**Hand-over after the visit: seabed survey vehicle**

The customer is a start-up that photographs and maps the seabed for harbours and fish farms. It has survey contracts but no vehicle yet. The first units must reach its crews this season, and it expects to change details after the first dives. It will take 20 a year.

It wants a torpedo-shaped underwater vehicle that runs survey lines by itself and can also stop, hover and step sideways.

- Depth 600 m, in sea water; air temperature on deck -10 to 40 °C.
- 10 hours a dive at a mean draw of 130 W.
- Survey speed 0.7 m/s. It must hold place and heading in a 0.2 m/s cross-current.
- Two people carry it: under 50 kg. It must also hang from a single strop.
- It travels in a van rack: at most 2,050 mm long, 550 mm wide and 400 mm high. It stands on a flat deck without help.
- It sees ahead and straight down, with its own light. At the surface it needs satellite position and Wi-Fi.
- The customer supplies three instruments: a Doppler velocity log, 66 mm across and 25 mm tall, with two M3 threads 40 mm apart; an acoustic modem, 48 mm across on an M10 x 1.5 stem; and a forward echo sounder, 48 mm across.
- If power fails it must rise by itself. At the surface it must signal for a day. If it stays down, it must be findable for three weeks.
- It charges without being opened. Crews must reach batteries and electronics on a boat's deck with hand tools.

Build cost should stay under EUR 45,000 without the customer's instruments. Tooling for the whole vehicle must stay under EUR 10,000, since shapes will change.

The maker is a normal marine equipment firm. It has machining, welding, sheet metal, printing, painting and electronic assembly, with suppliers for castings, mouldings, composites, rubber and extrusions.

# The design

**What the dive asks for**

At 600 m the pressure is 1,025 × 9.81 × 600 = 6.0 MPa. Ten hours at 130 W is 1,300 Wh.

Ahead, I take 0.065 m² of frontal area and a drag coefficient of 0.5. At 0.7 m/s that is 0.5 × 1,025 × 0.065 × 0.5 × 0.7² = 8 N. The side is harder: 0.35 m² at a coefficient of 1.1 gives another 8 N in only 0.2 m/s of cross-current. Fins do nothing at that speed, so every motion needs a thruster.

**Six thrusters, and the price of having only one sideways**

Two stern thrusters, 350 mm apart, drive and steer. Three upright tunnels, two in bulges on the nose and one in the tail, give heave, roll and pitch. One crosswise tunnel in the bow gives sway.

That bow tunnel sits 0.77 m ahead of the hull's middle, so 8 N from it also turns the vehicle with 6.2 N·m. The stern pair must cancel this with 6.2 / 0.35 = 18 N each, in opposite directions. A second crosswise tunnel aft would avoid it, but costs a seventh motor, controller and connector, and room in a tail that already holds an upright tunnel. I accept the stern load.

**Two short pressure tubes instead of one long one**

The dry hull is 1,016 mm long between its caps. In 192 × 6 mm aluminium 6061, the hoop stress is 6 × 96 / 6 = 96 MPa, against a yield of 240. Buckling decides. With p = 2.6 E (t/D)^2.5 / (L/D − 0.45 √(t/D)), one long tube collapses at 5.9 MPa, just under working pressure. Two tubes of 444 mm, with a stiff ring between them, reach 13.9 MPa if perfectly round. The ring also carries antenna mast, lamp receptacles, vent and lamp pods.

Each joint has two O-rings: 3.5 mm cord in a 2.8 mm gap, a 20% squeeze. A 3 mm nylon cord in a shared groove locks it. Radial screws would pierce the lip that takes the end load of 177 kN, about 75 MPa on its end face. The cord's groove is only 1.2 mm deep there. With the groove's bending, I estimate 140 MPa.

The end caps are 20 mm thick over a 168 mm bore. A plain plate sees 52 MPa at its centre with the rim held, and 131 MPa with it free. Connector ports can double that locally, to 262 MPa, which is over yield. Their stress must be worked out with the real rim, and the caps thickened if it stays over, before a pressure test clears them. The camera windows are 14 mm glass over a 26 mm bore, at about 6 MPa of tension.

**Flooded motors without shaft seals**

Behind a seal, the sea would push a 5 mm shaft inward with 6 × 19.6 = 118 N, several times the thrust. So the motors run wet: potted stator, direct drive, polymer bushes, no seal and no gearbox. All six are alike, rated 0.4 N·m and 0.6 peak.

- Stern: 18 N through a 107 mm propeller needs 14 W ideally, or 29 W at half efficiency. At 1,500 rpm that is 0.18 N·m.
- Tunnels: 35 N through a 76 mm propeller needs 57 W ideally. The motor gives 134 W at 3,200 rpm, so 43% efficiency is enough. The bush's flange then carries at most 35 / 59 = 0.6 MPa, under the shaft collar.

Tip clearance is 1.5 mm everywhere. Each tunnel motor sits in a liner behind a grille with two screws; the tail's grille is under the hatch.

**Fairings that need no tools**

Nose, tail, pods, grilles and bow bumper are 13 different painted shapes. Moulded in glass fibre, they would leave about EUR 770 a mould, and every change after a dive would cost one again. They are printed in PA12 powder instead.

The long middle skin is ABS tube, 200 × 2.5 mm, sawn and milled. In aluminium it would weigh 1.76 litres × 1.67 = 2.9 kg in water; ABS weighs almost nothing there. It is screwed to the mid ring only and slides at the caps. In strong sun its yellow paint takes up about half of 1,000 W/m² and gives off some 15 W/m² for each kelvin, so in air of 40 °C the skin can reach 40 + 500 / 15 = 73 °C. I allow for 80 °C, at which its long end grows 0.61 × 0.09 × 60 = 3.3 mm. A 1.5 mm gap would close at 47 °C, so it has 4 mm. At the caps and the tail hatch the skin moves about 2.6 mm, so the holes there are slots and the hatch's opening reaches 2 mm further forward.

Rigid foam in nose and tail gives lift, and steel discs on studs trim it.

**Carrying, standing and hanging**

Two skids of 20 × 1.2 mm stainless 316 tube are bent and welded to laser-cut saddles. They are the forward grips. A bumper milled from aluminium plate is the aft one. A hand lift of 200 N on one skid, between its front eye and the saddle, bends it with 14 N·m: 46 MPa in a 314 mm³ section.

The strop goes through the loop over the mast, milled from laminate so that radio passes. At 410 N its feet pry on their two M5 screws, with about 1.1 kN each. The loops have no room for a hand or a hook.

**Machined and bought pieces**

Caps, ring, motor bases and camera housings are turned and hard anodised. The rack's deck plates are laser cut and slot into printed bulkheads. Batteries, motors, connectors, lamps, sensors and speed controllers are bought; the controller board is the maker's own. Four zinc anodes protect the hull.

**Power and leads**

Four packs of 21.6 V and 16 Ah hold 1,382 Wh and lie low in the tubes. The instruments, computer, lamps and contactors draw about 93 W and cruising about 16 W, which leaves some 20 W more for hovering. Holding against the full cross-current takes about 2 × 29 + 12 = 70 W at the shafts, plus motor losses and holding the float down, so it can fill only part of a dive.

Wet leads run under the fairings to nine connectors on the front cap and five on the rear. Inside, each rack plugs itself into a harness that stays in the ring, so no lead ties a rack to the hull. The compass is in the mast, 150 mm above the axis, away from motors and packs.

**Building it and opening it**

Motors go into liners and wings first. Racks are stacked on their caps, and the tail is screwed to the rear one. Ring, tubes and skin form the middle body. The racks slide in, the cords lock them, and a vacuum proves the seals. Nose, bumpers, skids and pods follow.

Each vehicle comes with a cradle, since without its skids 40 kg could roll on deck. It is two plywood stands, 750 mm apart under the tubes and joined by a board. Their posts are 150 mm wide and pass between the skids, which leave 178 mm. Their feet are 500 mm wide, with eyes for lashings. The belly lies 200 mm up and the weight acts about 300 mm up, so even unlashed it tips only at atan(250 / 300) = 40°.

To open an end, the crew lashes the cradle to the deck, straps the vehicle into it and takes off the skid frame (ten screws, six sleeves), which drops round the posts, and at the bow two guide screws as well. They release vacuum or pressure at the vent first, since a cap under pressure would fly out, then pull the cord through a 22 mm window in the skin and draw the rack out with nose or tail still on it.

**Check against the brief**

- Depth 600 m: to be tested. Tubes calculate well; the caps' ports may pass yield, so their stress must be worked out first.
- Endurance: 1,382 / 130 = 10.6 h at nominal capacity. To be tested, since cold water may take that 6% margin; then it needs larger packs.
- Speed and cross-current: to be tested. The stern pair, not the bow tunnel, limits sway.
- Mass: estimated at 40 to 42 kg, under 50; to be weighed.
- Size: met, 1,832 × 480 × 351 mm within 2,050 × 550 × 400. It stands on its skids, 198 mm apart.
- Strop: to be proof loaded, at twice the weight with the fairings still full of water, which the 410 N leaves out.
- Deck temperature: to be tested, in strong sun and with the packs included. The skin has room to grow up to 80 °C, against the 73 °C that I estimate.
- The three instruments: met; the seats fit 66 and 48 mm bodies and the M10 stem. Sight and light: to be tested. The downward lamps stand 0.62 m aft of the camera, so their beam must be chosen to cover its view.
- Satellite position and Wi-Fi: to be tested in waves, since the mast stands only 88 mm above the skin. If needed, mast and loop can grow by 49 mm within the height limit.
- Rising by itself: to be tested. I estimate 0.7 kg of float, less than the 2 kg spread in my mass, so a heavy one needs more foam. There is no drop weight, so even 0.7 litres of leak keeps it down: one must be added, or the customer asked whether the pinger is enough.
- Signals: met on ratings with a fresh pinger. The beacon has 11.1 Wh / 0.3 W = 37 h against 24, the pinger 30 days against 21. It runs on every dive, so it must be renewed before its wet hours, launch and draining included, pass (30 − 21) × 24 = 216. At some 12 hours a dive that is 18 dives; the handbook has the crew log the hours and fit a new one after 16 dives, or at 192 hours if they come sooner.
- Charging: met above freezing, by a socket in the tail. Below 0 °C lithium-ion packs mustn't be charged, so a heater or a warm store has to be settled. Access: to be tried on a rolling deck. The racks withdraw with hand tools, and the cradle holds the vehicle while its skids are off.
- Build cost and tooling: not costed; quotes must be set against EUR 45,000 and EUR 10,000. Printed fairings, stock tube and one motor for all six places serve both.
- First units this season, then 20 a year: not shown until suppliers give lead times.

Two more points stay open. The liners can shift 0.5 mm as thrust reverses, because the grilles must seat first; a spring ring must take up that gap. The open bushes will wear in sand, at a rate only dives will show, and that must set when to change them.

The model that follows shows the vehicle without its cradle. Next:

1. Before release: work out the caps' stress, settle the drop weight and cold charging, and add the liners' spring rings. Then pressure-test the hull, try the cradle on deck, load the loop and do the other tests above.
2. Before release: measure skin and packs in the sun.

design.py (build123d, millimetres) builds the pieces and their assembly, and ends with product, the parts list, where each made piece names the folder of its shop programs. Its other words: bodies: what moves as one, the first standing still; joins: how the copies of a body hold; joints: a tree, each at 0 in the pose drawn; cables: drawn only; order: each copy with the way it comes from, and how far; show: about six seconds of the product at work; yearly: how many are made in a year; spec: the ratings, loads, sizes and flows of such a product; drives: what moves each axis; balances: it walks, flies, swims or balances. Part 1 of 4:

FILE: design.py
"""Hovering survey AUV with six thrusters, rated to 600 m.

x runs to port, y aft and z up. Sizes count from the hull's axis at the seam between nose and skin.
"""

from collections import namedtuple
from functools import cache
from math import atan2, cos, degrees, hypot, pi, radians, sin, tan

from build123d import *


# ---- Skin
SKIN_R, SKIN_WALL = 100, 2.5  # extruded tube; with its wall 0.4 over size it still passes the lands
SKIN_FROM, SKIN_TO = 3, 1196.5  # at 80 degrees it still clears nose and tail
SKIN_MOUTH_R = 68  # cut-out under the tail tunnel
SKIN_PLAY = 1.5  # round the tail's hatch
SKIN_SCREWS = (30, 150)  # degrees round the hull from port, at both caps
RING_SCREWS = (30, 150, 270)
SADDLE_SCREWS = (210, 270, 330)
SLIDE_D, SLEEVE_CLEAR_D, SLIDE_L = 11, 15, 2  # the skin is fast to the ring; as it warms it slips past the caps' screws, the saddles' sleeves and the hatch, with that extra length toward the ring
RINSE_D, RINSE_AT, DRAIN_D, DRAIN_AT = 12, 60, 4, 52  # a hose rinses the gap round each tube, in at the top and out below
CORD_WINDOW_D, CORD_WINDOW_BACK = 22, 4  # over each cap's cord, so that the hull opens at both ends with the skin on

# ---- Pressure hull
TUBE_FROM, TUBE_L, TUBE_R, TUBE_WALL = 30, 444, 96, 6
CUFF_L, CUFF_TAPER = 40, 8  # over its seats the tube is as wide as the lands
RING_L, BAND_R, BAND_L = 128, 81, 84  # the ring is thicker behind its ports and its M5 holes
MID = TUBE_FROM + TUBE_L + RING_L / 2
LAND_R, LAND_LEAD_R, LAND_LEAD_L = 97, 0.5, 2.5  # caps and ring, with a ramp for the skin
SEAT_R, SEAT_L, SEAT_LEAD_R, SEAT_LEAD_L = 91.5, 32, 1, 3.7  # 183 H8, bored 1.5 a side out of the drawn tube
SPIGOT_R, SPIGOT_L, SPIGOT_BORE_R = 91.4, 30, 84  # 0.2 under the seat as cut, and 0.1 once both are hard anodised
LEAD_IN_L, LEAD_IN_R = 3, 0.8  # 15 degrees
SEAL_AT, SEAL_W, SEAL_ROOT_R, SEAL_BORE, SEAL_CORD = (13.5, 21), 4.5, 88.7, 177, 3.5
CORD_AT, CORD_W, CORD_ROOT_R, CORD_DEPTH, CORD_D = 7, 3.2, 89.4, 1.2, 3  # deep in the spigot and shallow in the tube, whose lip carries the end load
CORD_MID, CORD_R = CORD_AT + CORD_W / 2, CORD_ROOT_R + CORD_W / 2
CORD_RAMP, CORD_EASE_L, CORD_EASE_R = 3, 1.5, 0.6  # the O-rings ride out of the cord's groove, both ways
CORD_FROM, CORD_ARC = 102, 338  # degrees round
FEED_FLOOR, FEED_FROM, FEED_TURN_X, FEED_BEND_R, FEED_ANGLE, FEED_RUN = 88, -18, -10, 30, 50, 10  # the cord leaves under the tube's lip, by a channel in the spigot
GRIP_D = 12  # pliers take the cord's tail in a pocket at the channel's end
PIN_D, DOWEL_D, DOWEL_L, DOWEL_IN, DOWEL_R = 3, 2.5, 8, 4, 94.4  # at the keel: a dowel clocks each cap, and a spring pin bonds each tube to the ring and its anodes
BREAK = 0.5
CAP_FLOOR, CAP_FACE, CAP_SCREW_AT = 6, 26, 16  # outward from the tube's end
RIM_END, RIM_BORE_R, RIM_SCREW_AT = 48, 88, 40
STEP_R, REAR_LAND = 92.4, 6.5  # rear cap, under the tail's lip
SLEEVE_D, SLEEVE_L, SLEEVE_SEAT_R, SLEEVE_SEAT_D = 12, 9, 91.3, 12.5  # between saddle and cap, so that no plastic is clamped
PORTS = {"drive a": (-38, 22), "drive b": (0, 22), "drive c": (38, 22), "low a": (-66, 12), "low c": (66, 12),
         "side c": (58, 42), "side a": (-58, 42), "high a": (-34, 52), "high c": (34, 52)}
REAR_PORTS = {"port stern": (-56, 46), "starboard stern": (56, 46), "switch": (-68, 22), "tail": (68, 22), "charge": (70, -2),  # their plugs lie beside the tail tunnel
              "depth": (0, 22)}
TAIL_SCREW_SINK = 1.7  # the heads pass under the skin, so the tail stays on its cap as that is drawn
PORT_THREAD, PORT_STEM, PORT_HEX, PORT_HEAD = 12, 10, 6, 16  # M10 x 1.5 connectors and penetrators; the head is a penetrator's
SOCKET_TO, SLEEVE_FROM, SLEEVE_TO, MATED_L, PLUG_R = 20, 8, 30, 52, 8  # a connector's barrel, and its plug with locking sleeve and strain relief
RING_SCREW_AT = 48  # each way from the middle
RING_FLAT, RING_FLAT_W = 95.8, 32  # seat of mast, loop and anodes
SPOT_R, SPOT_D = 92.8, 25  # the ring's fittings are sunk, and the skin slides over them
RECEPTACLE_D, RECEPTACLE_L, COUPLING_D, COUPLING_L, COUPLING_PITCH = 18, 23, 12, 9, 1  # M18 x 1.5 outside, M12 x 1 inside
PLUG_HEX, PLUG_H = 11, 16  # a lamp plug's hexagon stands above the skin
VENT_ANGLE, VENT_Y = 125, 538
ANODE_R, ANODE_H, ANODE_FLOOR, CAP_ANODES = 11, 14, 9, [(0, -50), (-30, 10)]
RING_ANODE_YS = (505, 571)  # beside the vent, where they are seen, rinsed and changed from outside

# ---- Trim, on the wet side: discs on two studs under the nose cover and one under the tail's hatch
TRIM_R, TRIM_T, TRIM_PAD_R, STUD_L, INSERT_L = 22, 6.35, 14, 60, 10  # a stud takes six discs
TRIM_STUDS = [((36, -50, -78), 0), ((-36, -50, -78), 0), ((0, 1241, -62), 4)]  # place, and discs for sea water: it then floats level, by 0.7 kg

NOSE_FROM, NOSE_TO, NOSE_R, NOSE_AFT_R, NOSE_TAPER_FROM, SHELL_WALL = -330, -0.5, 105, 102, -180, 4
NOSE_PITCH = 15  # between the sections below
CHEEK = [0, 0, 0, 2, 5, 10, 17, 25, 33, 42, 50, 55, 58, 58, 57, 54, 47, 32, 13, 3, 0, 0, 0]  # bulge beyond the round
CHEEK_TIP_R, CHEEK_TIP_Z = 17, 11
SECTION_ANGLES = (0, 4, 8, 12, 16, 21, 27, 34, 42, 50, 58, 66, 74, 82, 90)
NOSE_SCREWS = (-30, 30, 75)
COVER_ANGLE, COVER_RIBS, RIB_W = 53, (-300, -215, -70), 12  # top cover, from that angle on each side
COVER_VENTS, FACE_VENT_Y, VENT_D = (-310, -257, -35), -335, 4  # along the crown, one to each pocket
FOAM_FROM, FOAM_TO, FOAM_R, FOAM_HALF_W, FOAM_BOTTOM = -310, -62, 98, 59, 55  # closed-cell, for 600 m
KEEL_FOAM_FROM, KEEL_FOAM_TO, KEEL_FOAM_R, KEEL_FOAM_HALF_W, KEEL_FOAM_TOP = -311, -215, NOSE_R - SHELL_WALL - 0.05, 63, -50  # under the lateral tunnel
NOSE_DRAINS = [(-46, -24), (-90, -24), (-90, -216)]  # angle, y
FACE_SCREWS, FACE_SCREW_Y = (30, 90, 150, 210, 270, 330), -322
FACE = [(0, -380), (57, -377), (80, -372), (98, -358), (105, -337)]  # radius, y
FACE_LIP_L, FACE_DRAIN_Y = 16, -350
EYE_X, EYE_W, EYE_H, EYE_FLOOR, EYE_D = 57, 42, 74, -373, 35
SOUNDER_Z, SOUNDER_R, SOUNDER_FACE, SOUNDER_EAR = -47, 24, -377, 31
BLOCK_X, BLOCK_SIDE, BLOCK_TO, BLOCK_BOTTOM, BLOCK_TOP = 62, 88, -259, -100, -50  # skid and bumper mount
BLOCK_FACET = [(83, -322, -313), (83, -330, -329)]  # its leaning front corner, below and above: x, and y there and on the side
BLOCK_SCOOP, BLOCK_SCOOP_R, BLOCK_DRAIN = (-249, -76), 16, (-285.5, -95)  # y, z
SKID_POCKET, SKID_POCKET_AT = (60, 41, 18), (-11, -3)  # about the skid's eye; it opens squarely through the shell's wall
RELIEF_ANGLE, RELIEF_Y, RELIEF_SIZE, RELIEF_SINK = -55, -232, (96, 46), 1.2  # shallow dish behind the block
GUARD_BASE = [(30, -208), (64, -182), (64, -118), (20, -58)]  # faceted guard round the keel sensors, in plan
GUARD_TIP = [(30, -168), (53, -162), (53, -148), (20, -128)]
GUARD_BASE_Z, GUARD_TIP_Z, GUARD_BASE_R, GUARD_TIP_R = -76, -115, 55, 7
HEAD_Y, HEAD_L, HEAD_W, HEAD_BOTTOM, HEAD_TOP = -148, 120, 94, -104, -82
HEAD_SCREW = (37, -140)
DVL_Y, DVL_R, DVL_H, DVL_SCREW_X = -171, 33, 21, 20
KEEL_CAMERA_Y = -114

# ---- Tunnels
LATERAL_Y, CHEEK_X, CHEEK_Y, TAIL_TUNNEL_Y = -229, 115, -139, 1152
TUNNEL_R, TUNNEL_WALL_R = 41, 46.5
BAR_W, BAR_PITCH, BAR_DEPTH, BAR_ANGLE = 1.8, 16.5, 9, 45
LINER_R, LINER_BORE_R, LINER_L, LINER_MID = 43, 39.5, 44, 4
LINER_ROOM = 0.5  # under a screwed grille: more than shells, liner and grille scatter together, so its ears seat first
KEY_W, KEY_R, KEY_L = 14, 48.7, 18  # at the cone's end only, so a liner goes in one way; its lead goes down the keyway ahead of it
LATERAL_KEY = 140  # the lateral liner's key and lead point aft and up, clear of the starboard tunnel
EAR_AT, EAR_R, EAR_Z = 48.5, 6, 58  # a screwed grille's ears
PLUG_WAY_R, PLUG_WAY_Z = PLUG_R + 0.5, 38  # a motor's plug passes, and its lead slides down a slot
PLAY = 0.3  # between printed pieces
FLOOR = 3  # under a screw's head

# ---- Motor, along its axis from the back of the base's flange
BASE_R, BASE_T, STEM_R, STEM_L, BASE_SCREW_AT = 18, 6, 6, 24, 13
BUSH_R, BUSH_L, BUSH_FLANGE_R, BUSH_FLANGE_T = 3.5, 5, 5.5, 1
SHAFT_D, SHAFT_END, SHAFT_FLAT, END_PLAY = 4.95, -14, 2, 0.15
STATOR_R, STATOR_FROM, STATOR_TO, TEETH = 14, 6, 23, 9
BELL_R, BELL_FROM, BELL_TO, MAGNETS, AIR_GAP, BELL_SCREW_AT = 18, 7, 30, 12, 0.5, 9
COLLAR_R, COLLAR_L = 5, 6  # DIN 705 A5
LEAD_Z, LEAD_R, WET_CABLE = 3, 19, 5
BASE_SCREW_SEAT, SKIRT_TO = -12.5, 7
HUB_FROM, HUB_TO, BLADE_Z, BLADES = 8, 33, 18, 3
Prop = namedtuple("Prop", "hub_r tip_r pitch chords")
TUNNEL_PROP = Prop(20.5, 38, 76, (22, 30, 24))
STERN_PROP = Prop(26, 53.5, 78, (26, 38, 28))

# ---- Stern thrusters, in the motor's frame with x outboard
STERN_X, STERN_Y = 175, 1287
DUCT_FROM, DUCT_TO, DUCT_R, DUCT_END_R, DUCT_BORE_R, ARM_R, ARM_T = -12, 46, 65, 60, 55, 58, 7
DUCT_SCREWS, DUCT_SCREW_Z = (0, 90, 270), -6
VANE_FROM, VANE_T, TAIL_CONE_TO, CONE_TIP = 36, 2.5, 72, -72
WING = [(-74, -111), (-19, -99), (17, -80), (65, -14)]  # leading edge
WING_T, PYLON_T, PYLON_TIP_T, PYLON_TO = 8, 30, 22, 30
FOOT_FROM, FOOT_TO, FOOT_H, FOOT_SCREWS, FOOT_SCREW_Z = 1202, 1246, 80, (1211, 1237), 32

# ---- Tail
TAIL_R, TAIL_FROM, TAIL_END, TAIL_FLAT, TAIL_SPIGOT_R = 100, 1200.5, 1300, 90, 96.5
TAIL_DRAIN_Y, TAIL_FLOOD = 1224, (-28, 1212)  # under the keel; angle and y of a countersunk hole on each side
HATCH_HALF_W, HATCH_FROM, HATCH_TO, HATCH_CORNER_R, HATCH_LEDGE = 62, 1072, 1270, 12, 6  # over plugs, anode, tunnel and trim
HATCH_ANGLE, HATCH_SCREWS, HATCH_VENTS, BRIDGE = 57, (1135, 1190), (1090, 1204), (1126, 1200)
TAIL_FOAM, TAIL_FOAM_Y, TAIL_FOAM_TOP = (104, 52, 72), 1235, 74  # hangs under the hatch
TAIL, TAIL_TANGENTS = [(TAIL_R, 1235), (93, 1275), (70, TAIL_END)], ((0, 1), (-1, 0.35))
TAIL_LINER_Z, BELL_MOUTH = 21, [(TUNNEL_R, -32), (54, -56), (66, -70)]
TAIL_BLOCK_Y, TAIL_BLOCK_Z, TAIL_BLOCK_R = (1218, 1298), (-58, 12), 15
TAIL_RECESS, TAIL_RECESS_SIZE = (1266, -42), (18, 8)  # in the block's side: y, z
PANEL_X, PANEL_Z, PANEL_EAR, PANEL_BODY_R, PANEL_BODY_L = 26, -14, 17, 10, 28  # switch and socket
PINGER_Y, PINGER_Z, PINGER_R, PINGER_L, PINGER_STUD, SHELF_H = 1094, -20, 9.5, 104, 8, 16  # on a shelf under the hatch, with no foam over it

# ---- Skids, bumpers, loops
SKID_D, SKID_WALL, SKID_X, SKID_Z, SKID_BEND_R = 20, 1.2, 99, -141, 30
AXIS_HEIGHT = SKID_D / 2 - SKID_Z
SKID_FROM, SKID_TO, SKID_LEAN, SKID_RISE, SKID_LEG = -276, 1288, 26, 80, 73
SKID_FLAT_L, SKID_HOLE_AT = 22, 11
LOOSE_D = 9  # the front saddle locates the welded frame; its other M6 holes allow 1.5 each way, under flanged heads
SKID_DRAINS = [(-10, 4), (486, 6), (715, 6), (1214, 4)]  # y, diameter
SKID_DRAIN_ANGLE = 45
SKID_VENTS, SKID_VENT_D = (-200, 1240), 4  # on top
TIP_VENT_AT, TIP_VENT_D = 25, 3  # from each upturned end, where its hollow runs out
SADDLE_T, STRAP_T, STRAP_END, LEG_W, LEG_SLOT_W, LEG_SLOT = 15.88, 6.5, 24, 16, 6.6, (112, 152)
SADDLE_GAP = 0.6  # over the skin
Bumper = namedtuple("Bumper", "half_w arm_y end_y corner_r bar bottom top")
BOW_BUMPER = Bumper(82, -304, -403, 52, 14, -101, -81)
STERN_BUMPER = Bumper(72, 1216, 1429, 52, 13, -65, -47)
SKID_KNEE, SKID_TOP = (STERN_BUMPER.half_w + SKID_WALL, 1335, -110), -45  # the skid's flat lies on the bumper's side
BUMPER_EDGE_R, LANYARD_X, LANYARD_D = 2, 15, 3.5
FLARE_L, FLARE_H, FLARE_W = 14, 6, 6  # where the bow bumper meets its block
BOW_BUMPER_SCREWS = [(-312, -86), (-309, -95)]  # y, z
BOW_BUMPER_TIE_Y = -323  # a screw from below carries each arm's bending
STERN_BUMPER_SCREWS = (1240, 1280)
Loop = namedtuple("Loop", "width base top ys gap screws foot")  # ys: front toe, top corners, aft toe
MAST_Y, MAST_R, MAST_TOP = 545, 20, 188
MAST_FLANGE, MAST_FOOT = 6, 14  # the mast plugs straight in, and the loop's two screws bolt its flange to the ring
GROUND_Z, GROUND_R, PATCH_R = 170, 18, 12  # the antenna's ground plate makes a ring under the dome's crown
COMPASS, COMPASS_Z = (18, 18, 8), 150  # cast into the mast, far from packs and drives
MODEM_Y, MODEM_R, MODEM_TOP, MODEM_COLLAR, MODEM_SOCKET = -118, 24, 148, 124, 8
BEAM_TOP, BEAM_T, BEAM_W, BEAM_END, BEAM_FOOT, BEAM_SCREWS = 84, 14, 24, -196, 38, (46, 59)
MAST_LOOP = Loop(20, RING_FLAT + MAST_FLANGE, 200, (475, 510, 580, 601), (524, 566), (516, 574), 17)
NOSE_LOOP = Loop(24, BEAM_TOP, 168, (-196, -160, -80, -56), (-143, -93), (-151, -85), 20)
LOOP_BAR, LOOP_CORNER_R, LOOP_KEY_D, LOOP_EDGE_R, INSIDE_R = 9, 18, 9, 3, 5

# ---- Lamp pods: u runs outboard along the lamp's face, w into the pod
POD_EDGE, POD_TILT, POD_WALL = (44, -90), 32, 3
POD_ROWS = [(0, 62, 7), (3, 65, 2), (9, 64, -4), (30, 51, -10), (50, 38, -4), (62, 23, 0), (69, 10, 0)]  # w, outboard u, set-back of the ends
POD_NOSE, POD_TAIL = (330, 1.45, 0.7), (654, -1.05, -0.6)  # y at the edge, and its rise with u and w
POD_NOSE_R, POD_TAIL_R = 70, 30
LAMP_U, LAMP_Y, LAMP_R, LAMP_H, LAMP_SCREWS = 33, 510, 28, 22, (76, 22)
LAMP_FLANGE_L, LAMP_NOTCH_R, LAMP_RIB_T = 132, 4, 6
POD_DRAIN = (556, 6)  # y and w, in the outer side
POD_VENTS, POD_VENT_ANGLE, POD_VENT_D = (455, 565), -24, 6  # notches in the rim at its highest
POD_ANGLE, POD_PORT_Y = -53, 562  # the lamp's receptacle
POD_FOOT_ANGLE, POD_SCREWS, POD_FOOT_D, POD_FOOT_H = -56, (484, 592), 12, 10  # two feet stand through the skin on the ring
POD_SCREW_LEAN, POD_LIFT = 9, 6  # a driver passes inboard of the skid; lifted so far, the pod draws out over it

# ---- Camera and lamp housings, outward from the window's seat
CAN_R, CAN_L, CAN_BORE_R, CAN_BORE_L = 18, 43, 13, 35
CAN_LAND_R, CAN_LAND_H, CAN_THREAD_TO, CAN_PITCH, RELIEF_W, RELIEF_DEPTH = 15, 1.5, -8, 1, 2, 0.8  # M36 x 1
GLASS_R, GLASS_T, GASKET_T = 17, 14, 0.5  # 6 MPa of tension in the glass at 600 m
BEZEL_R, BEZEL_FROM, BEZEL_TO, BEZEL_THREAD_TO, APERTURE_R = 21, -10, 16, -2, 13.5
CAN_COLLAR_TO, OPTICS_POCKET = -12.5, 20  # the bezel stops on the collar, not on the glass
CLAMP_EAR, OPTICS_LIP, CUSHION_H, CUSHION_R = 27, 2, 1.5, 20.6  # an O-ring 36 x 2 presses each bezel home, and seals nothing

# ---- Racks
BULKHEAD_FROM, BULKHEAD_PITCH, BULKHEAD_T, BULKHEAD_R, WINDOW_R, POCKET = 70, 178, 14, 89.5, 83, 5
RODS, ROD_L, ROD_IN, ROD_THREAD, SPACER_D, SPACER_WALL = [(-71, -25), (71, -25), (0, 76)], 435, 9, 10.4, 8, 1
BAY_L = BULKHEAD_PITCH - BULKHEAD_T + 2 * POCKET - 2 * PLAY
PACK_W, PACK_H, PACK_TOP, PLUG_Y, PLUG_HOLE_D = 112, 50, -15, 68, 20
DECK_W, DECK_T, DECK_TOP = 140, 3.04, -8
PROBE_Z, PROBE_W, PROBE_TIP, LIMBER_Z, BILGE_X = -74, 26, -89, -87, 24  # a probe's tongue ends 1 above the tube's floor
JUNCTION, JUNCTION_Z, JUNCTION_EAR, JUNCTION_PITCH = (112, 28, 16), -42, 62, 10  # the end of each rack, which plugs itself into the ring
DOCK_NOSE, GUIDE_X, GUIDE_D, GUIDE_L, DOCK_RESERVE = (60, 14, 14), 39, 6, 22, 2  # its guide pins enter first; the rack may be that reserve too long
DOCK, DOCK_EAR, DOCK_WALL, DOCK_WINDOW = (92, 24, 24), 52, 8, (78, 16)  # the socket in the ring, and the carrier's end wall
CARRIER_TOP, CARRIER_BOTTOM, CARRIER_WALL, CARRIER_SEAT_R, LOCK_NUT = -28, -70, 3, 75, (24, 4)  # the lamp receptacles' nuts hold the carrier
CARRIER_GAP = 76  # between the rails' lower edges, which end in a land 2 high
BOARD_W, BOARD_L, BOARD_T, BOARD_Y, BOARD_HOLES, STANDOFF_L = 110, 100, 1.6, 26, (100, 90), 10
FLANGE_T, SOCKET_H = 2.5, 3
Module = namedtuple("Module", "size ear sockets")  # ear: one of the two screws
MODULES = {
    "Speed controller": Module((26, 48, 10), (0, 28), {"motor": (0, -16), "feed": (0, 16)}),
    "Bus block": Module((96, 22, 16), (52, 0), {"a": (-38, 0), "b": (0, 0), "c": (38, 0), "plus": (24, 0), "minus": (-24, 0), "signal": (12, 0)}),
    "Contactor": Module((36, 36, 28), (22, 0), {"in": (-10, 0), "out": (9, -10), "coil": (9, 10)}),
    "Fuse block": Module((44, 44, 14), (26, 0), {"pack 1": (-14, 0), "pack 2": (-14, 14), "plus": (14, 0), "minus": (0, -14),
                                                  "tie": (0, 14), "aux": (14, 14), "charge": (-14, -14)}),
    "Computer": Module((84, 96, 30), (0, 52), {"power": (32, -38), "lan": (14, -38), "imu": (32, -20), "serial": (32, 38), "mast": (12, 38)}),
    "Converter": Module((28, 50, 14), (0, 29), {"in": (0, -16), "computer": (6, 16), "switch": (-6, 0), "enable": (6, 0)}),
    "Ethernet switch": Module((48, 28, 14), (28, 0), {"1": (-18, -7), "2": (-6, -7), "3": (6, -7), "4": (18, -7), "5": (-18, 7), "up": (0, 7), "power": (18, 7)}),
    "Inertial unit": Module((30, 40, 18), (0, 24), {"usb": (0, 10)}),
    "Reserve battery": Module((44, 54, 22), (27, 0), {"board": (-10, -16)}),
    "Charge diode": Module((30, 24, 14), (19, 0), {"in": (7, 0), "out": (-7, 0)}),
}
DECKS = {
    "Drive deck": [("Speed controller", -38, -45), ("Speed controller", 0, -45), ("Speed controller", 38, -45),
                   ("Bus block", 0, 10), ("Contactor", 34, 52), ("Fuse block", -36, 52)],
    "Computer deck": [("Computer", -20, 22), ("Converter", 46, -40), ("Ethernet switch", -36, -50), ("Inertial unit", 46, 40)],
    "Control deck": [("Reserve battery", -36, -53), ("Charge diode", 42, -55)],
}
BOARD_PLUGS = {"supply": (-34, -41), "switch": (-18, -41), "aft coil": (-2, -41), "aft drives": (14, -41), "depth": (33, -41),
               "bow lamp": (-37, 41), "port lamp": (-25, 41), "starboard lamp": (-13, 41), "fore coil": (-1, 41),
               "fore drives": (14, 41), "serial": (31, 41), "fore leak": (46, 22), "wake": (46, 0), "aft leak": (46, -22),
               "reserve": (-49, -26), "mast": (-49, 20)}

# ---- Fasteners
PITCH = {3: 0.5, 4: 0.7, 5: 0.8, 6: 1, 10: 1.5, 18: 1.5}
CLEAR = {3: 3.4, 3.5: 4, 4: 4.5, 4.2: 4.7, 5: 5.5, 6: 6.6}
PILOT = {3.5: 2.7, 4.2: 3.3}
CAP_HEAD = {3: (5.5, 3), 4: (7, 4), 5: (8.5, 5), 6: (10, 6)}  # ISO 4762
BUTTON_HEAD = {3: (5.7, 1.65), 4: (7.6, 2.2), 6: (10.5, 3.3)}  # ISO 7380
SUNK_HEAD = {3: 6.72, 4: 8.96, 6: 13.44}  # ISO 10642
COLLAR_HEAD = {6: (13.6, 1.2)}  # ISO 7380-2
PAN_HEAD = {3.5: (6.6, 2.9), 4.2: (8, 3.5)}
Tapped = namedtuple("Tapped", "at d thread")  # at: a plane on the mouth, z outward


# ---------------------------------------------------------------- frames

def radial(angle, y, r):
    """On the hull at that angle from port, z pointing outward and x aft."""
    out = Vector(cos(radians(angle)), 0, sin(radians(angle)))
    return Plane(out * r + Vector(0, y, 0), (0, 1, 0), out)


def rim(angle, z, r):
    """The same on a turned piece, whose axis is z."""
    out = Vector(cos(radians(angle)), sin(radians(angle)), 0)
    return Plane(out * r + Vector(0, 0, z), (0, 0, 1), out)


def forward(y, x=0, z=0):
    return Plane((x, y, z), (1, 0, 0), (0, -1, 0))


def aftward(y, x=0, z=0):
    return Plane((x, y, z), (-1, 0, 0), (0, 1, 0))


def outboard(x, y=0, z=0):
    return Plane((x, y, z), (0, 1, 0), (1, 0, 0))


def downward(z, x=0, y=0):
    return Plane((x, y, z), (1, 0, 0), (0, 0, -1))


def both_sides(plane):
    """A plane on the port side, and its twin to starboard."""
    flip = lambda v: (-v.X, v.Y, v.Z)
    return [plane, Plane(flip(plane.origin), flip(plane.x_dir), flip(plane.z_dir))]


def whole(half):
    """An outline that is symmetric about x = 0."""
    return half + [(-x, y) for x, y in reversed(half)]


BOTTOM, TOP = (Align.CENTER, Align.CENTER, Align.MIN), (Align.CENTER, Align.CENTER, Align.MAX)
FLIP = Rot(180, 0, 0)


# ---------------------------------------------------------------- common features

def turned(profile):
    """A solid about z from (radius, z) corners."""
    with BuildPart() as part:
        with BuildSketch(Plane.XZ):
            with BuildLine():
                Polyline(profile, close=True)
            make_face()
        revolve(axis=Axis.Z)
    return part.part


def drill_depth(hole):
    return hole.thread + 1.6 * PITCH[hole.d]


def tapped_hole(hole):
    """Thread, run-out and the drill's point."""
    core, deep = (hole.d - PITCH[hole.d]) / 2, drill_depth(hole)
    return hole.at * turned([(0, 1), (hole.d / 2, 1), (hole.d / 2, -hole.thread), (core, -hole.thread), (core, -deep), (0, -deep - core * tan(radians(31)))])


def screw_hole(d, depth, head_d, reach=30):
    """Clearance hole under a head that seats at z = 0, and the room over it."""
    return turned([(0, reach), (head_d / 2, reach), (head_d / 2, 0), (CLEAR[d] / 2, 0), (CLEAR[d] / 2, -depth), (0, -depth)])


def sunk_hole(d, depth):
    head = SUNK_HEAD[d] / 2
    return turned([(0, 1), (head + 1, 1), (CLEAR[d] / 2, CLEAR[d] / 2 - head), (CLEAR[d] / 2, -depth), (0, -depth)])


def pilot_hole(d, depth):
    return turned([(0, 0.5), (PILOT[d] / 2, 0.5), (PILOT[d] / 2, -depth), (0, -depth)])


def grille_cells(r):
    """The openings between a grille's bars."""
    with BuildSketch() as cells:
        Circle(r)
        for turn in (BAR_ANGLE, BAR_ANGLE + 90):
            with Locations(Rot(0, 0, turn)), GridLocations(BAR_PITCH, 0, 4, 1):
                Rectangle(BAR_W, 3 * r, mode=Mode.SUBTRACT)
    return cells.sketch


def behind_bars(plane, skin, start, r):
    """The clear bore along the plane's z from start, up to the bars that lie under the skin."""
    with BuildPart() as bore:
        with BuildSketch(plane.offset(start)):
            Circle(r + PLAY)
        extrude(amount=200)
        add(Pos(plane.z_dir * -BAR_DEPTH) * skin, mode=Mode.INTERSECT)
    return bore.part


# ---------------------------------------------------------------- pressure hull

def spigot_profile():
    """From the tube's end inward: the cord's groove, two O-ring grooves and the lead-in."""
    grooves = [(CORD_AT, CORD_W, CORD_ROOT_R), *((at, SEAL_W, SEAL_ROOT_R) for at in SEAL_AT)]
    corners = [(LAND_R, LAND_LEAD_L), (LAND_R - LAND_LEAD_R, 0), (SPIGOT_R, 0)]
    for at, width, root in grooves:
        corners += [(SPIGOT_R, -at), (root, -at), (root, -at - width), (SPIGOT_R, -at - width)]
    return corners + [(SPIGOT_R, LEAD_IN_L - SPIGOT_L), (SPIGOT_R - LEAD_IN_R, -SPIGOT_L),
                      (SPIGOT_BORE_R + BREAK, -SPIGOT_L), (SPIGOT_BORE_R, BREAK - SPIGOT_L)]


def dowel_seat(z, way):
    """In the shoulder or end face at z, which looks that way."""
    return Plane((0, -DOWEL_R, z), (1, 0, 0), (0, 0, way))


def dowel_hole(seat, d):
    r, deep = d / 2, DOWEL_IN + 0.5
    return seat * turned([(0, 0), (r, 0), (r, -deep), (0, -deep - r * tan(radians(31)))])


TUBE_DOWELS = [dowel_seat(0, -1), dowel_seat(TUBE_L, 1)]


def make_hull_tube():
    """No slot or notch cuts the lips, which carry the whole end load."""
    end = [(TUBE_R, CUFF_L + CUFF_TAPER), (LAND_R, CUFF_L), (LAND_R, BREAK), (LAND_R - BREAK, 0), (SEAT_R + SEAT_LEAD_R, 0), (SEAT_R, SEAT_LEAD_L),
           (SEAT_R, CORD_AT - CORD_EASE_L), (SEAT_R + CORD_EASE_R, CORD_AT), (SEAT_R + CORD_DEPTH, CORD_AT), (SEAT_R + CORD_DEPTH, CORD_AT + CORD_W),
           (SEAT_R, CORD_AT + CORD_W + CORD_RAMP), (SEAT_R, SEAT_L), (TUBE_R - TUBE_WALL, SEAT_L + 2 * LEAD_IN_L)]
    with BuildPart() as tube:
        add(turned(end + [(r, TUBE_L - z) for r, z in reversed(end)]))
        add([dowel_hole(seat, PIN_D) for seat in TUBE_DOWELS], mode=Mode.SUBTRACT)
    return tube.part


def feed_corners(y):
    """The cord's channel at that height, with z outward from the tube's end: its start, both ends of its bend, and its end."""
    turn, bend = radians(FEED_ANGLE), Vector(FEED_TURN_X, y, -CORD_MID)
    out = bend + Vector(sin(turn), 0, 1 - cos(turn)) * FEED_BEND_R
    return [Vector(FEED_FROM, y, -CORD_MID), bend, out, out + Vector(cos(turn), 0, sin(turn)) * FEED_RUN]


GRIP = feed_corners(FEED_FLOOR)[-1]


def feed_channel():
    floor = Plane((0, FEED_FLOOR, 0), (1, 0, 0), (0, 1, 0))
    start, bend, out, end = [floor.to_local_coords(corner) for corner in feed_corners(FEED_FLOOR)]
    with BuildPart() as channel:
        with BuildSketch(floor):
            with BuildLine() as path:
                Line(start, bend)
                TangentArc(bend, out, tangent=(1, 0))
                Line(out, end)
            SlotArc(path.wire(), CORD_W)
            with Locations(end):
                Circle(GRIP_D / 2)
        extrude(amount=2 * TUBE_WALL)
    return channel.part


def make_locking_cord():
    """Round the groove, with its tail in the channel."""
    _, bend, out, end = feed_corners(FEED_FLOOR + CORD_W / 2)
    groove = rim(CORD_FROM, -CORD_MID, CORD_R)
    with BuildPart() as cord:
        with BuildSketch(Plane(groove.origin, groove.z_dir, groove.y_dir)) as section:
            Circle(CORD_D / 2)
        revolve(axis=Axis.Z, revolution_arc=CORD_ARC)
        with BuildLine() as tail:
            Spline(groove.origin, bend, tangents=(groove.y_dir, (1, 0, 0)))
            TangentArc(bend, out, tangent=(1, 0, 0))
            Line(out, end)
        sweep(section.sketch, path=tail.wire())
    return cord.part


def cap_holes(front):
    """A cap's tapped holes: in its outer face, in its floor and round its edge."""
    r = LAND_R if front else STEP_R
    face = lambda x, y: Plane((x, y, CAP_FACE))
    outer = [Tapped(face(*CAP_ANODES[not front]), 5, 8.3)] + [Tapped(face(0, y), 6, 12.6) for y in BEAM_SCREWS if front]
    inner = [Tapped(downward(CAP_FLOOR, x, y), 5, ROD_THREAD) for x, y in RODS]
    edge = [Tapped(rim(a, CAP_SCREW_AT, r), 4, 10) for a in SKIN_SCREWS]
    if front:
        edge += [Tapped(rim(b, RIM_SCREW_AT, r), 4, 10.5) for a in NOSE_SCREWS for b in (a, 180 - a)]
    return outer, inner, edge


def sleeve_holes():
    return [Tapped(rim(a, CAP_SCREW_AT, SLEEVE_SEAT_R), 6, 15) for a in SADDLE_SCREWS]


def cap_ports(front):
    return list((PORTS if front else REAR_PORTS).values())


def end_cap(front):
    if front:
        outside = [(0, CAP_FACE), (RIM_BORE_R, CAP_FACE), (RIM_BORE_R, RIM_END - BREAK), (RIM_BORE_R + BREAK, RIM_END), (LAND_R - 1, RIM_END), (LAND_R, RIM_END - 1)]
    else:
        outside = [(0, CAP_FACE), (STEP_R - 1, CAP_FACE), (STEP_R, CAP_FACE - 1), (STEP_R, REAR_LAND), (LAND_R - LAND_LEAD_R, REAR_LAND),
                   (LAND_R, REAR_LAND - LAND_LEAD_L)]
    with BuildPart() as cap:
        add(turned(outside + spigot_profile() + [(SPIGOT_BORE_R, CAP_FLOOR), (0, CAP_FLOOR)]))
        with Locations(*[(x, y, CAP_FACE) for x, y in cap_ports(front)]):
            Cylinder(5, PORT_THREAD + 0.5, align=TOP, mode=Mode.SUBTRACT)
            Cylinder((10 - PITCH[10]) / 2, CAP_FACE, align=TOP, mode=Mode.SUBTRACT)
        with Locations(*[hole.at for hole in sleeve_holes()]):
            Cylinder(SLEEVE_SEAT_D / 2, SLEEVE_L, align=BOTTOM, mode=Mode.SUBTRACT)
        add([tapped_hole(hole) for holes in (*cap_holes(front), sleeve_holes()) for hole in holes], mode=Mode.SUBTRACT)
        add([dowel_hole(dowel_seat(0, -1), DOWEL_D), feed_channel()], mode=Mode.SUBTRACT)
    return cap.part


def make_front_cap():
    return end_cap(True)


def make_rear_cap():
    return end_cap(False)


POD_ANGLES = (POD_ANGLE, 180 - POD_ANGLE)


def ring_ports():
    """Angle, z and thread of the sunk ports: both pod lamps, the mast and the vent."""
    return [*((a, MID - POD_PORT_Y, RECEPTACLE_D) for a in POD_ANGLES), (90, MID - MAST_Y, RECEPTACLE_D), (VENT_ANGLE, MID - VENT_Y, 10)]


def pod_feet():
    """Where each pod's screws enter the ring, port and starboard in turn, with z toward their heads."""
    lean = radial(POD_FOOT_ANGLE - POD_SCREW_LEAN, 0, 0)
    return [at for y in POD_SCREWS for at in both_sides(Plane(radial(POD_FOOT_ANGLE, y, LAND_R).origin, lean.x_dir, lean.z_dir))]


def ring_holes():
    """Blind holes for the loop, for the anodes, and for skin and pods."""
    top = [Tapped(rim(90, MID - y, RING_FLAT), 5, 8.3) for y in MAST_LOOP.screws]
    anodes = [Tapped(rim(VENT_ANGLE, MID - y, RING_FLAT), 5, 8.3) for y in RING_ANODE_YS]
    edge = [Tapped(rim(a, z, LAND_R), 3, 5.8) for a in RING_SCREWS for z in (-RING_SCREW_AT, RING_SCREW_AT)]
    return top, anodes, edge + [Tapped(Plane(forward(MID).location.inverse() * at.location), 4, 7.1) for at in pod_feet()]


RING_DOWELS = [dowel_seat(way * RING_L / 2, way) for way in (1, -1)]
RING_SHOULDERS = [Plane((0, 0, -way * RING_L / 2), (way, 0, 0), (0, 0, way)) for way in (1, -1)]


def make_mid_ring():
    end = [(r, z - RING_L / 2) for r, z in spigot_profile()] + [(SPIGOT_BORE_R, BAND_R - SPIGOT_BORE_R - BAND_L / 2), (BAND_R, -BAND_L / 2)]
    with BuildPart() as ring:
        add(turned(end + [(r, -z) for r, z in reversed(end)]))
        with Locations(rim(90, 0, RING_FLAT)):
            Box(RING_L + 2, RING_FLAT_W, 5, align=BOTTOM, mode=Mode.SUBTRACT)
        with Locations(*[hole.at for hole in ring_holes()[1]]):
            Cylinder(SPOT_D / 2, 5, align=BOTTOM, mode=Mode.SUBTRACT)
        for angle, z, d in ring_ports():
            with Locations(rim(angle, z, SPOT_R)):
                Cylinder(SPOT_D / 2, 5, align=BOTTOM, mode=Mode.SUBTRACT)
                Cylinder(d / 2, 20, align=TOP, mode=Mode.SUBTRACT)
        add([tapped_hole(hole) for holes in ring_holes() for hole in holes], mode=Mode.SUBTRACT)
        add([dowel_hole(seat, PIN_D) for seat in RING_DOWELS] + [at * feed_channel() for at in RING_SHOULDERS], mode=Mode.SUBTRACT)
    return ring.part


def make_saddle_sleeve():
    with BuildPart() as sleeve:
        Cylinder(SLEEVE_D / 2, SLEEVE_L, align=BOTTOM)
        Hole(CLEAR[6] / 2)
    return sleeve.part


def make_trim_weight():
    with BuildPart() as disc:
        Cylinder(TRIM_R, TRIM_T, align=BOTTOM)
        Hole(CLEAR[6] / 2)
    return disc.part


def trim_pad(k):
    """A pedestal that grows from the floor of a shell, with the hole for its stud's insert."""
    with BuildPart() as pad:
        with Locations(TRIM_STUDS[k][0]):
            Cylinder(TRIM_PAD_R, 50, align=TOP)
            Cylinder(3.5, INSERT_L + 2, align=TOP, mode=Mode.SUBTRACT)
    return pad.part


# ---------------------------------------------------------------- skin

CAP_SCREW_YS = (TUBE_FROM - CAP_SCREW_AT, 2 * MID - TUBE_FROM + CAP_SCREW_AT)


def skin_holes():
    """Countersunk holes, then slots and plain holes with their widths."""
    sunk = [radial(a, MID + z, SKIN_R) for z in (-RING_SCREW_AT, RING_SCREW_AT) for a in RING_SCREWS]
    slots = [(radial(a, y + (SLIDE_L if y < MID else -SLIDE_L) / 2, SKIN_R), d)
             for y in CAP_SCREW_YS for angles, d in ((SKIN_SCREWS, SLIDE_D), (SADDLE_SCREWS, SLEEVE_CLEAR_D)) for a in angles]
    plain = [(radial(a, MID + side * (MID - TUBE_FROM - at), SKIN_R), d) for side in (1, -1) for a, at, d in ((90, RINSE_AT, RINSE_D), (270, DRAIN_AT, DRAIN_D))]
    plain += [(at, POD_FOOT_D + 1) for y in POD_SCREWS for at in both_sides(radial(POD_FOOT_ANGLE, y, SKIN_R))]
    plain += [(radial(a, POD_PORT_Y, SKIN_R), SPOT_D) for a in POD_ANGLES] + [(radial(VENT_ANGLE, y, SKIN_R), SPOT_D) for y in (VENT_Y, *RING_ANODE_YS)]
    lean, reach = degrees(atan2(GRIP.X, SKIN_R)), MID - TUBE_FROM + GRIP.Z - CORD_WINDOW_BACK
    return sunk, slots, plain + [(radial(90 + side * lean, MID + side * reach, SKIN_R), CORD_WINDOW_D) for side in (1, -1)]


def hatch_outline(play):
    with BuildSketch() as outline:
        with Locations((0, (HATCH_FROM + HATCH_TO) / 2)):
            RectangleRounded(2 * (HATCH_HALF_W + play), HATCH_TO - HATCH_FROM + 2 * play, HATCH_CORNER_R + play)
    return outline.sketch


def skin_slot():
    """Opening for the mast's flange."""
    with BuildSketch() as slot:
        with Locations((0, MID)):
            RectangleRounded(MAST_LOOP.width + 5, RING_L + 5, INSIDE_R)
    return slot.sketch


def make_hull_skin():
    sunk, slots, plain = skin_holes()
    with BuildPart() as skin:
        with BuildSketch(aftward(SKIN_FROM)):
            Circle(SKIN_R)
            Circle(SKIN_R - SKIN_WALL, mode=Mode.SUBTRACT)
        extrude(amount=SKIN_TO - SKIN_FROM)
        with Locations((0, TAIL_TUNNEL_Y)):
            Cylinder(SKIN_MOUTH_R, 2 * SKIN_R, align=TOP, mode=Mode.SUBTRACT)
        extrude(Pos(0, -SLIDE_L, 0) * hatch_outline(SKIN_PLAY), amount=2 * SKIN_R, mode=Mode.SUBTRACT)
        extrude(skin_slot(), amount=2 * SKIN_R, mode=Mode.SUBTRACT)
        add([at * sunk_hole(3, 2 * SKIN_WALL) for at in sunk], mode=Mode.SUBTRACT)
        for at, d in slots:
            with BuildSketch(at):
                SlotCenterToCenter(SLIDE_L, d)
            extrude(amount=2 * SKIN_WALL, both=True, mode=Mode.SUBTRACT)
        for at, d in plain:
            with Locations(at):
                Cylinder(d / 2, 4 * SKIN_WALL, mode=Mode.SUBTRACT)
    return skin.part


# ---------------------------------------------------------------- tunnels: z from the liner's middle toward the screwed grille, the ears toward -x

CHEEK_WELL = Pos(CHEEK_X, CHEEK_Y, 0)
TAIL_WELL = Pos(0, TAIL_TUNNEL_Y, TAIL_LINER_Z)
LATERAL_WELL = Plane((0, LATERAL_Y, 0), (0, 1, 0), (-1, 0, 0)).location  # it opens to starboard
EARS = [(EAR_AT * cos(radians(a)), EAR_AT * sin(radians(a))) for a in (135, 225)]


def keyed_circle(play, key):
    """key: the angle by which key and lead are turned away from the ears."""
    with BuildSketch() as outline:
        Circle(LINER_R + play)
        Rectangle(KEY_R + play, KEY_W + 2 * play, rotation=key, align=(Align.MAX, Align.CENTER))
    return outline.sketch


def well_wall(key=0):
    with BuildPart() as wall:
        extrude(keyed_circle(TUNNEL_WALL_R - LINER_R, key), amount=200, both=True)
        with Locations(*[(x, y, EAR_Z - 16) for x, y in EARS]):
            Cylinder(EAR_R + 3, 80, align=BOTTOM)
    return wall.part


def well_seat(key=0):
    """Room for liner and screwed grille, with the lead's way and the grille's screws."""
    with BuildPart() as seat:
        with Locations((0, 0, -LINER_L / 2)):
            Cylinder(LINER_R + PLAY, 200, align=BOTTOM)
        extrude(Pos(0, 0, LINER_L / 2 - KEY_L - PLAY) * keyed_circle(PLAY, key), amount=150)
        with Locations(*[(x, y, EAR_Z) for x, y in EARS]):
            Cylinder(EAR_R + PLAY, 80, align=BOTTOM)
            add(pilot_hole(3.5, 12))
        with BuildSketch(Rot(0, 0, key) * outboard(0).location):
            lead = LINER_MID - LEAD_Z
            with Locations((0, (lead + PLUG_WAY_Z) / 2)):
                SlotCenterToCenter(PLUG_WAY_Z - lead, WET_CABLE + 3, rotation=90)
            with Locations((0, PLUG_WAY_Z)):
                Circle(PLUG_WAY_R)
        extrude(amount=-55)
    return seat.part


def screwed_grille(skin, key=0):
    """Plug that closes a tunnel flush with the skin and holds the liner in."""
    with BuildPart() as grille:
        extrude(Pos(0, 0, LINER_L / 2 + LINER_ROOM) * keyed_circle(0, key), amount=150)
        with Locations(*[(x, y, EAR_Z) for x, y in EARS]):
            Cylinder(EAR_R, 80, align=BOTTOM)
        add(skin, mode=Mode.INTERSECT)
        add(behind_bars(Plane.XY, skin, 0, TUNNEL_R - 1), mode=Mode.SUBTRACT)
        extrude(grille_cells(TUNNEL_R - 1), amount=200, mode=Mode.SUBTRACT)
        with Locations(*[(x, y, EAR_Z + FLOOR) for x, y in EARS]):
            add(screw_hole(3.5, 4, 7.4, 80), mode=Mode.SUBTRACT)
    return grille.part


# ---------------------------------------------------------------- nose

def cheek_share(angle):
    """How much of the bulge stands at that angle: flat flanks from the round hull to a blunt tip."""
    tip_x = NOSE_R + max(CHEEK) - CHEEK_TIP_R
    reach = lambda p: max(NOSE_R, tip_x * cos(radians(p)) + CHEEK_TIP_Z * sin(radians(p)) + CHEEK_TIP_R)
    radius = min(reach(p) / cos(radians(angle - p)) for p in range(91) if abs(angle - p) < 80)
    return (radius - NOSE_R) / max(CHEEK)


@cache
def nose_body(wall=0):
    """The port half of the nose; with a wall, the room inside it."""
    angles = [-a for a in reversed(SECTION_ANGLES[1:])] + list(SECTION_ANGLES)
    sections = []
    for k, bulge in enumerate(CHEEK):
        y = min(NOSE_FROM + k * NOSE_PITCH, NOSE_TO)
        r = NOSE_R + (NOSE_AFT_R - NOSE_R) * max(0, 1 - y / NOSE_TAPER_FROM) ** 2 - wall
        if wall:  # the room runs out at both ends, and keeps its distance on the bulge's slopes
            bulge = min(CHEEK[max(k - 1, 0)], bulge, CHEEK[min(k + 1, len(CHEEK) - 1)]) * 0.3 + bulge * 0.7
            y += (k == len(CHEEK) - 1) - (k == 0)
        points = [radial(a, y, r + bulge * cheek_share(abs(a))).origin for a in angles]
        outline = Edge.make_spline(points, [Vector(1, 0, 0), Vector(-1, 0, 0)], parameters=angles)
        back = [points[-1], points[-1] - Vector(5, 0, 0), points[0] - Vector(5, 0, 0), points[0]]
        sections.append(Wire([outline, *(Edge.make_line(a, b) for a, b in zip(back, back[1:]))]) if wall else
                        Wire([outline, Edge.make_line(points[-1], points[0])]))
    return Solid.make_loft(sections)


def head_outline(play):
    with BuildSketch() as outline:
        with Locations((0, HEAD_Y)):
            SlotOverall(HEAD_L + 2 * play, HEAD_W + 2 * play, rotation=90)
    return outline.sketch

def nose_room(lateral_wall):
    """The flooded inside of a shell, less what stands in it."""
    with BuildPart() as room:
        add(nose_body(SHELL_WALL))
        add(CHEEK_WELL * well_wall(), mode=Mode.SUBTRACT)
        add(lateral_wall, mode=Mode.SUBTRACT)
        extrude(Pos(0, 0, HEAD_TOP + 14) * head_outline(SHELL_WALL), amount=-50, mode=Mode.SUBTRACT)
        add(trim_pad(0), mode=Mode.SUBTRACT)
        with BuildSketch(aftward(TUBE_FROM - RIM_END)):  # collar on the cap's rim
            Circle(NOSE_R + 5)
            Circle(LAND_R + 0.2, mode=Mode.SUBTRACT)
        extrude(amount=RIM_END, mode=Mode.SUBTRACT)
    return room.part


def nose_fittings():
    """Skid block and sensor guard, which stand on the outside."""
    with BuildPart() as block:
        for z, (x, y, side_y) in zip((BLOCK_BOTTOM, BLOCK_TOP), BLOCK_FACET):
            with BuildSketch(Plane.XY.offset(z)):
                Polygon((BLOCK_X, NOSE_FROM), (x - 3, NOSE_FROM), (x, y), (BLOCK_SIDE, side_y), (BLOCK_SIDE, BLOCK_TO), (BLOCK_X, BLOCK_TO), align=None)
        loft(ruled=True)
        with Locations(outboard(BLOCK_SIDE, *BLOCK_SCOOP)):
            Cylinder(BLOCK_SCOOP_R, BLOCK_SIDE, mode=Mode.SUBTRACT)
    with BuildPart() as guard:
        for z, half, r in ((GUARD_BASE_Z, GUARD_BASE, GUARD_BASE_R), (GUARD_TIP_Z, GUARD_TIP, GUARD_TIP_R)):
            with BuildSketch(Plane.XY.offset(z)) as plan:
                Polygon((0, half[0][1]), *half, (0, half[-1][1]), align=None)
                fillet(plan.vertices().group_by(Axis.X)[-1], r)
        loft(ruled=True)
    return [block.part, guard.part]


def belly_relief(skin):
    at = radial(RELIEF_ANGLE, RELIEF_Y, NOSE_R - 15)
    with BuildPart() as relief:
        with BuildSketch(at):
            SlotOverall(*RELIEF_SIZE)
        extrude(amount=30)
        add(Pos(at.z_dir * -RELIEF_SINK) * skin, mode=Mode.SUBTRACT)
    return relief.part


def cover_sector(gap):
    """What belongs to the top cover, grown by the gap."""
    far = 2 * NOSE_R
    with BuildPart() as sector:
        with BuildSketch(forward(10, 0, -gap)):
            Polygon((0, 0), *whole([(far / tan(radians(COVER_ANGLE)), far)]), align=None)
        extrude(amount=20 - NOSE_FROM)
    return sector.part


BOW_TIES = both_sides(downward(BOW_BUMPER.top - 5, BOW_BUMPER.half_w - BOW_BUMPER.bar / 2, BOW_BUMPER_TIE_Y))
NOSE_SEATS = [at for a in NOSE_SCREWS for at in both_sides(radial(a, TUBE_FROM - RIM_SCREW_AT, NOSE_AFT_R - 1.5))]
FACE_SEATS = [radial(a, FACE_SCREW_Y, NOSE_R - 1.5) for a in FACE_SCREWS]


def nose_screw_holes():
    return [at * screw_hole(4, 6, 8.6, 6) for at in NOSE_SEATS + FACE_SEATS]


def nose_shell(lateral_wall, grilles):
    """A shell of the port hand. grilles: the tunnels' mouths whose bars are part of it."""
    skin = nose_body()
    bumper = BOW_BUMPER
    with BuildPart() as shell:
        add(skin)
        add(belly_relief(skin), mode=Mode.SUBTRACT)
        add(nose_fittings())
        add([nose_room(lateral_wall), cover_sector(PLAY)], mode=Mode.SUBTRACT)
        # Tunnels and their grilles
        for plane in grilles:
            add(behind_bars(plane, skin, -1, TUNNEL_R), mode=Mode.SUBTRACT)
            extrude(plane * grille_cells(TUNNEL_R), amount=200, mode=Mode.SUBTRACT)
        add(CHEEK_WELL * well_seat(), mode=Mode.SUBTRACT)
        # Seat of the sensor head, with one lug
        extrude(Pos(0, 0, HEAD_TOP) * head_outline(PLAY), amount=-50, mode=Mode.SUBTRACT)
        with BuildSketch(Plane.XY.offset(HEAD_TOP)):
            add(head_outline(-3))
            with Locations(HEAD_SCREW):
                Circle(8, mode=Mode.SUBTRACT)
        extrude(amount=15, mode=Mode.SUBTRACT)
        add(downward(HEAD_TOP, *HEAD_SCREW) * pilot_hole(4.2, 15), mode=Mode.SUBTRACT)
        # Seats of bumper and skid in the block
        with Locations((bumper.half_w, bumper.arm_y + PLAY, bumper.top)):
            Box(bumper.bar + 10, 40, 40, align=Align.MAX, mode=Mode.SUBTRACT)
        with Locations(*[outboard(bumper.half_w + FLOOR, y, z) for y, z in BOW_BUMPER_SCREWS]):
            add(screw_hole(3.5, 4, 7.2), mode=Mode.SUBTRACT)
        add(BOW_TIES[0].offset(-5) * pilot_hole(4.2, 16), mode=Mode.SUBTRACT)
        with Locations(skid_eyes()[0].offset(-SKID_WALL)):
            with Locations(SKID_POCKET_AT):
                Box(*SKID_POCKET, align=BOTTOM, mode=Mode.SUBTRACT)
            with Locations((-25, SKID_POCKET_AT[1])):
                Box(30, SKID_POCKET[1], 6, mode=Mode.SUBTRACT)
            Cylinder(COLLAR_HEAD[6][0] / 2 + PLAY, 60, align=BOTTOM, mode=Mode.SUBTRACT)
            Cylinder(3.5, INSERT_L + 1, align=TOP, mode=Mode.SUBTRACT)
        with Locations(outboard(BLOCK_SIDE, *BLOCK_DRAIN)):
            Cylinder(2, 12, align=TOP, mode=Mode.SUBTRACT)
        # Screws and drains
        add(nose_screw_holes(), mode=Mode.SUBTRACT)
        with Locations(*[radial(a, y, NOSE_R) for a, y in NOSE_DRAINS]):
            Cylinder(2.5, 20, mode=Mode.SUBTRACT)
    return shell.part


CHEEK_MOUTH, LATERAL_MOUTH = downward(0, CHEEK_X, CHEEK_Y), outboard(0, LATERAL_Y)


def make_port_nose_shell():
    """The lateral liner stops on a shoulder in it."""
    with BuildPart() as wall:
        with Locations(LATERAL_MOUTH):
            Cylinder(TUNNEL_WALL_R, 400)
    with BuildPart() as shell:
        add(nose_shell(wall.part, [LATERAL_MOUTH, CHEEK_MOUTH]))
        add(LATERAL_WELL * well_seat(LATERAL_KEY), mode=Mode.SUBTRACT)
    return shell.part


def make_starboard_nose_shell():
    """The lateral thruster comes out through it, from behind a screwed grille."""
    port_hand = nose_shell(mirror(LATERAL_WELL * well_wall(LATERAL_KEY), Plane.YZ), [CHEEK_MOUTH])
    with BuildPart() as shell:
        add(mirror(port_hand, Plane.YZ, mode=Mode.PRIVATE))
        add(LATERAL_WELL * well_seat(LATERAL_KEY), mode=Mode.SUBTRACT)
    return shell.part


def make_nose_cover():
    """Lifts off over loop and modem, with the foam bonded to its ribs."""
    toe, *_, heel = NOSE_LOOP.ys
    collar, lip = TUBE_FROM - RIM_END, NOSE_R - SHELL_WALL
    with BuildPart() as cover:
        with BuildSketch():
            with BuildLine():
                Bezier((NOSE_R, NOSE_TAPER_FROM), (NOSE_R, NOSE_TAPER_FROM / 2), (NOSE_AFT_R, NOSE_TO))
                Polyline((NOSE_AFT_R, NOSE_TO), (LAND_R + 0.2, NOSE_TO), (LAND_R + 0.2, collar), (NOSE_AFT_R - SHELL_WALL + 1, collar), (lip, NOSE_TAPER_FROM),
                         (lip, NOSE_FROM), (NOSE_R, NOSE_FROM), (NOSE_R, NOSE_TAPER_FROM))
            make_face()
            with Locations(*[(FOAM_R, y) for y in COVER_RIBS]):
                Rectangle(SHELL_WALL, RIB_W, align=(Align.MIN, Align.CENTER))
        revolve(axis=Axis.Y)
        add(cover_sector(0), mode=Mode.INTERSECT)
        with BuildSketch(Plane.XY.offset(BEAM_TOP)):
            with Locations((0, (toe + heel) / 2 + 2)):
                Rectangle(NOSE_LOOP.width + 2, heel - toe - 6)
            with Locations((0, MODEM_Y)):
                Circle(MODEM_R + 1)
        extrude(amount=30, mode=Mode.SUBTRACT)
        add(nose_screw_holes(), mode=Mode.SUBTRACT)
        with Locations(*[(0, y) for y in COVER_VENTS]):
            Hole(VENT_D / 2)
    return cover.part


def foam_slot():
    """Room for beam, loop and modem; it runs out aft."""
    with BuildSketch() as slot:
        with Locations((0, MODEM_Y + 10)):
            SlotCenterToCenter(2 * (MODEM_Y + 10 - BEAM_END), BEAM_W + 3, rotation=90)
        with Locations((0, MODEM_Y)):
            Circle(MODEM_R + 1)
    return slot.sketch


def make_buoyancy_foam():
    with BuildPart() as foam:
        with BuildSketch(forward(FOAM_TO)):
            Circle(FOAM_R)
            with Locations((0, FOAM_BOTTOM)):
                Rectangle(2 * FOAM_HALF_W, FOAM_R, align=(Align.CENTER, Align.MIN), mode=Mode.INTERSECT)
        extrude(amount=FOAM_TO - FOAM_FROM)
        extrude(foam_slot(), amount=NOSE_R, mode=Mode.SUBTRACT)
    return foam.part


def make_keel_foam():
    with BuildPart() as foam:
        with BuildSketch(forward(KEEL_FOAM_TO)):
            Circle(KEEL_FOAM_R)
            with Locations((0, KEEL_FOAM_TOP)):
                Rectangle(2 * KEEL_FOAM_HALF_W, NOSE_R, align=(Align.CENTER, Align.MAX), mode=Mode.INTERSECT)
        extrude(amount=KEEL_FOAM_TO - KEEL_FOAM_FROM)
    return foam.part


@cache
def make_port_grille():
    return screwed_grille(CHEEK_WELL.inverse() * nose_body())


def make_starboard_grille():
    return mirror(make_port_grille(), Plane.YZ)


def make_lateral_grille():
    return screwed_grille(LATERAL_WELL.inverse() * mirror(nose_body(), Plane.YZ), LATERAL_KEY)


def dome(curve, flat_y):
    """A solid about y: a smooth curve of (radius, y) from the axis to the hull's side, closed at flat_y."""
    with BuildPart() as part:
        with BuildSketch():
            with BuildLine():
                Spline(*curve, tangents=((1, 0), (0, 1)))
                Polyline(curve[-1], (curve[-1][0], flat_y), (0, flat_y), curve[0])
            make_face()
        revolve(axis=Axis.Y)
    return part.part


EYE_SEAT = EYE_FLOOR + OPTICS_LIP + BEZEL_TO  # y of the windows' seats
FACE_PAD = EYE_FLOOR + OPTICS_LIP + OPTICS_POCKET
CORNERWISE = Rot(0, 0, 45)  # the face cap's own frame, in which it stands across the printer's bed
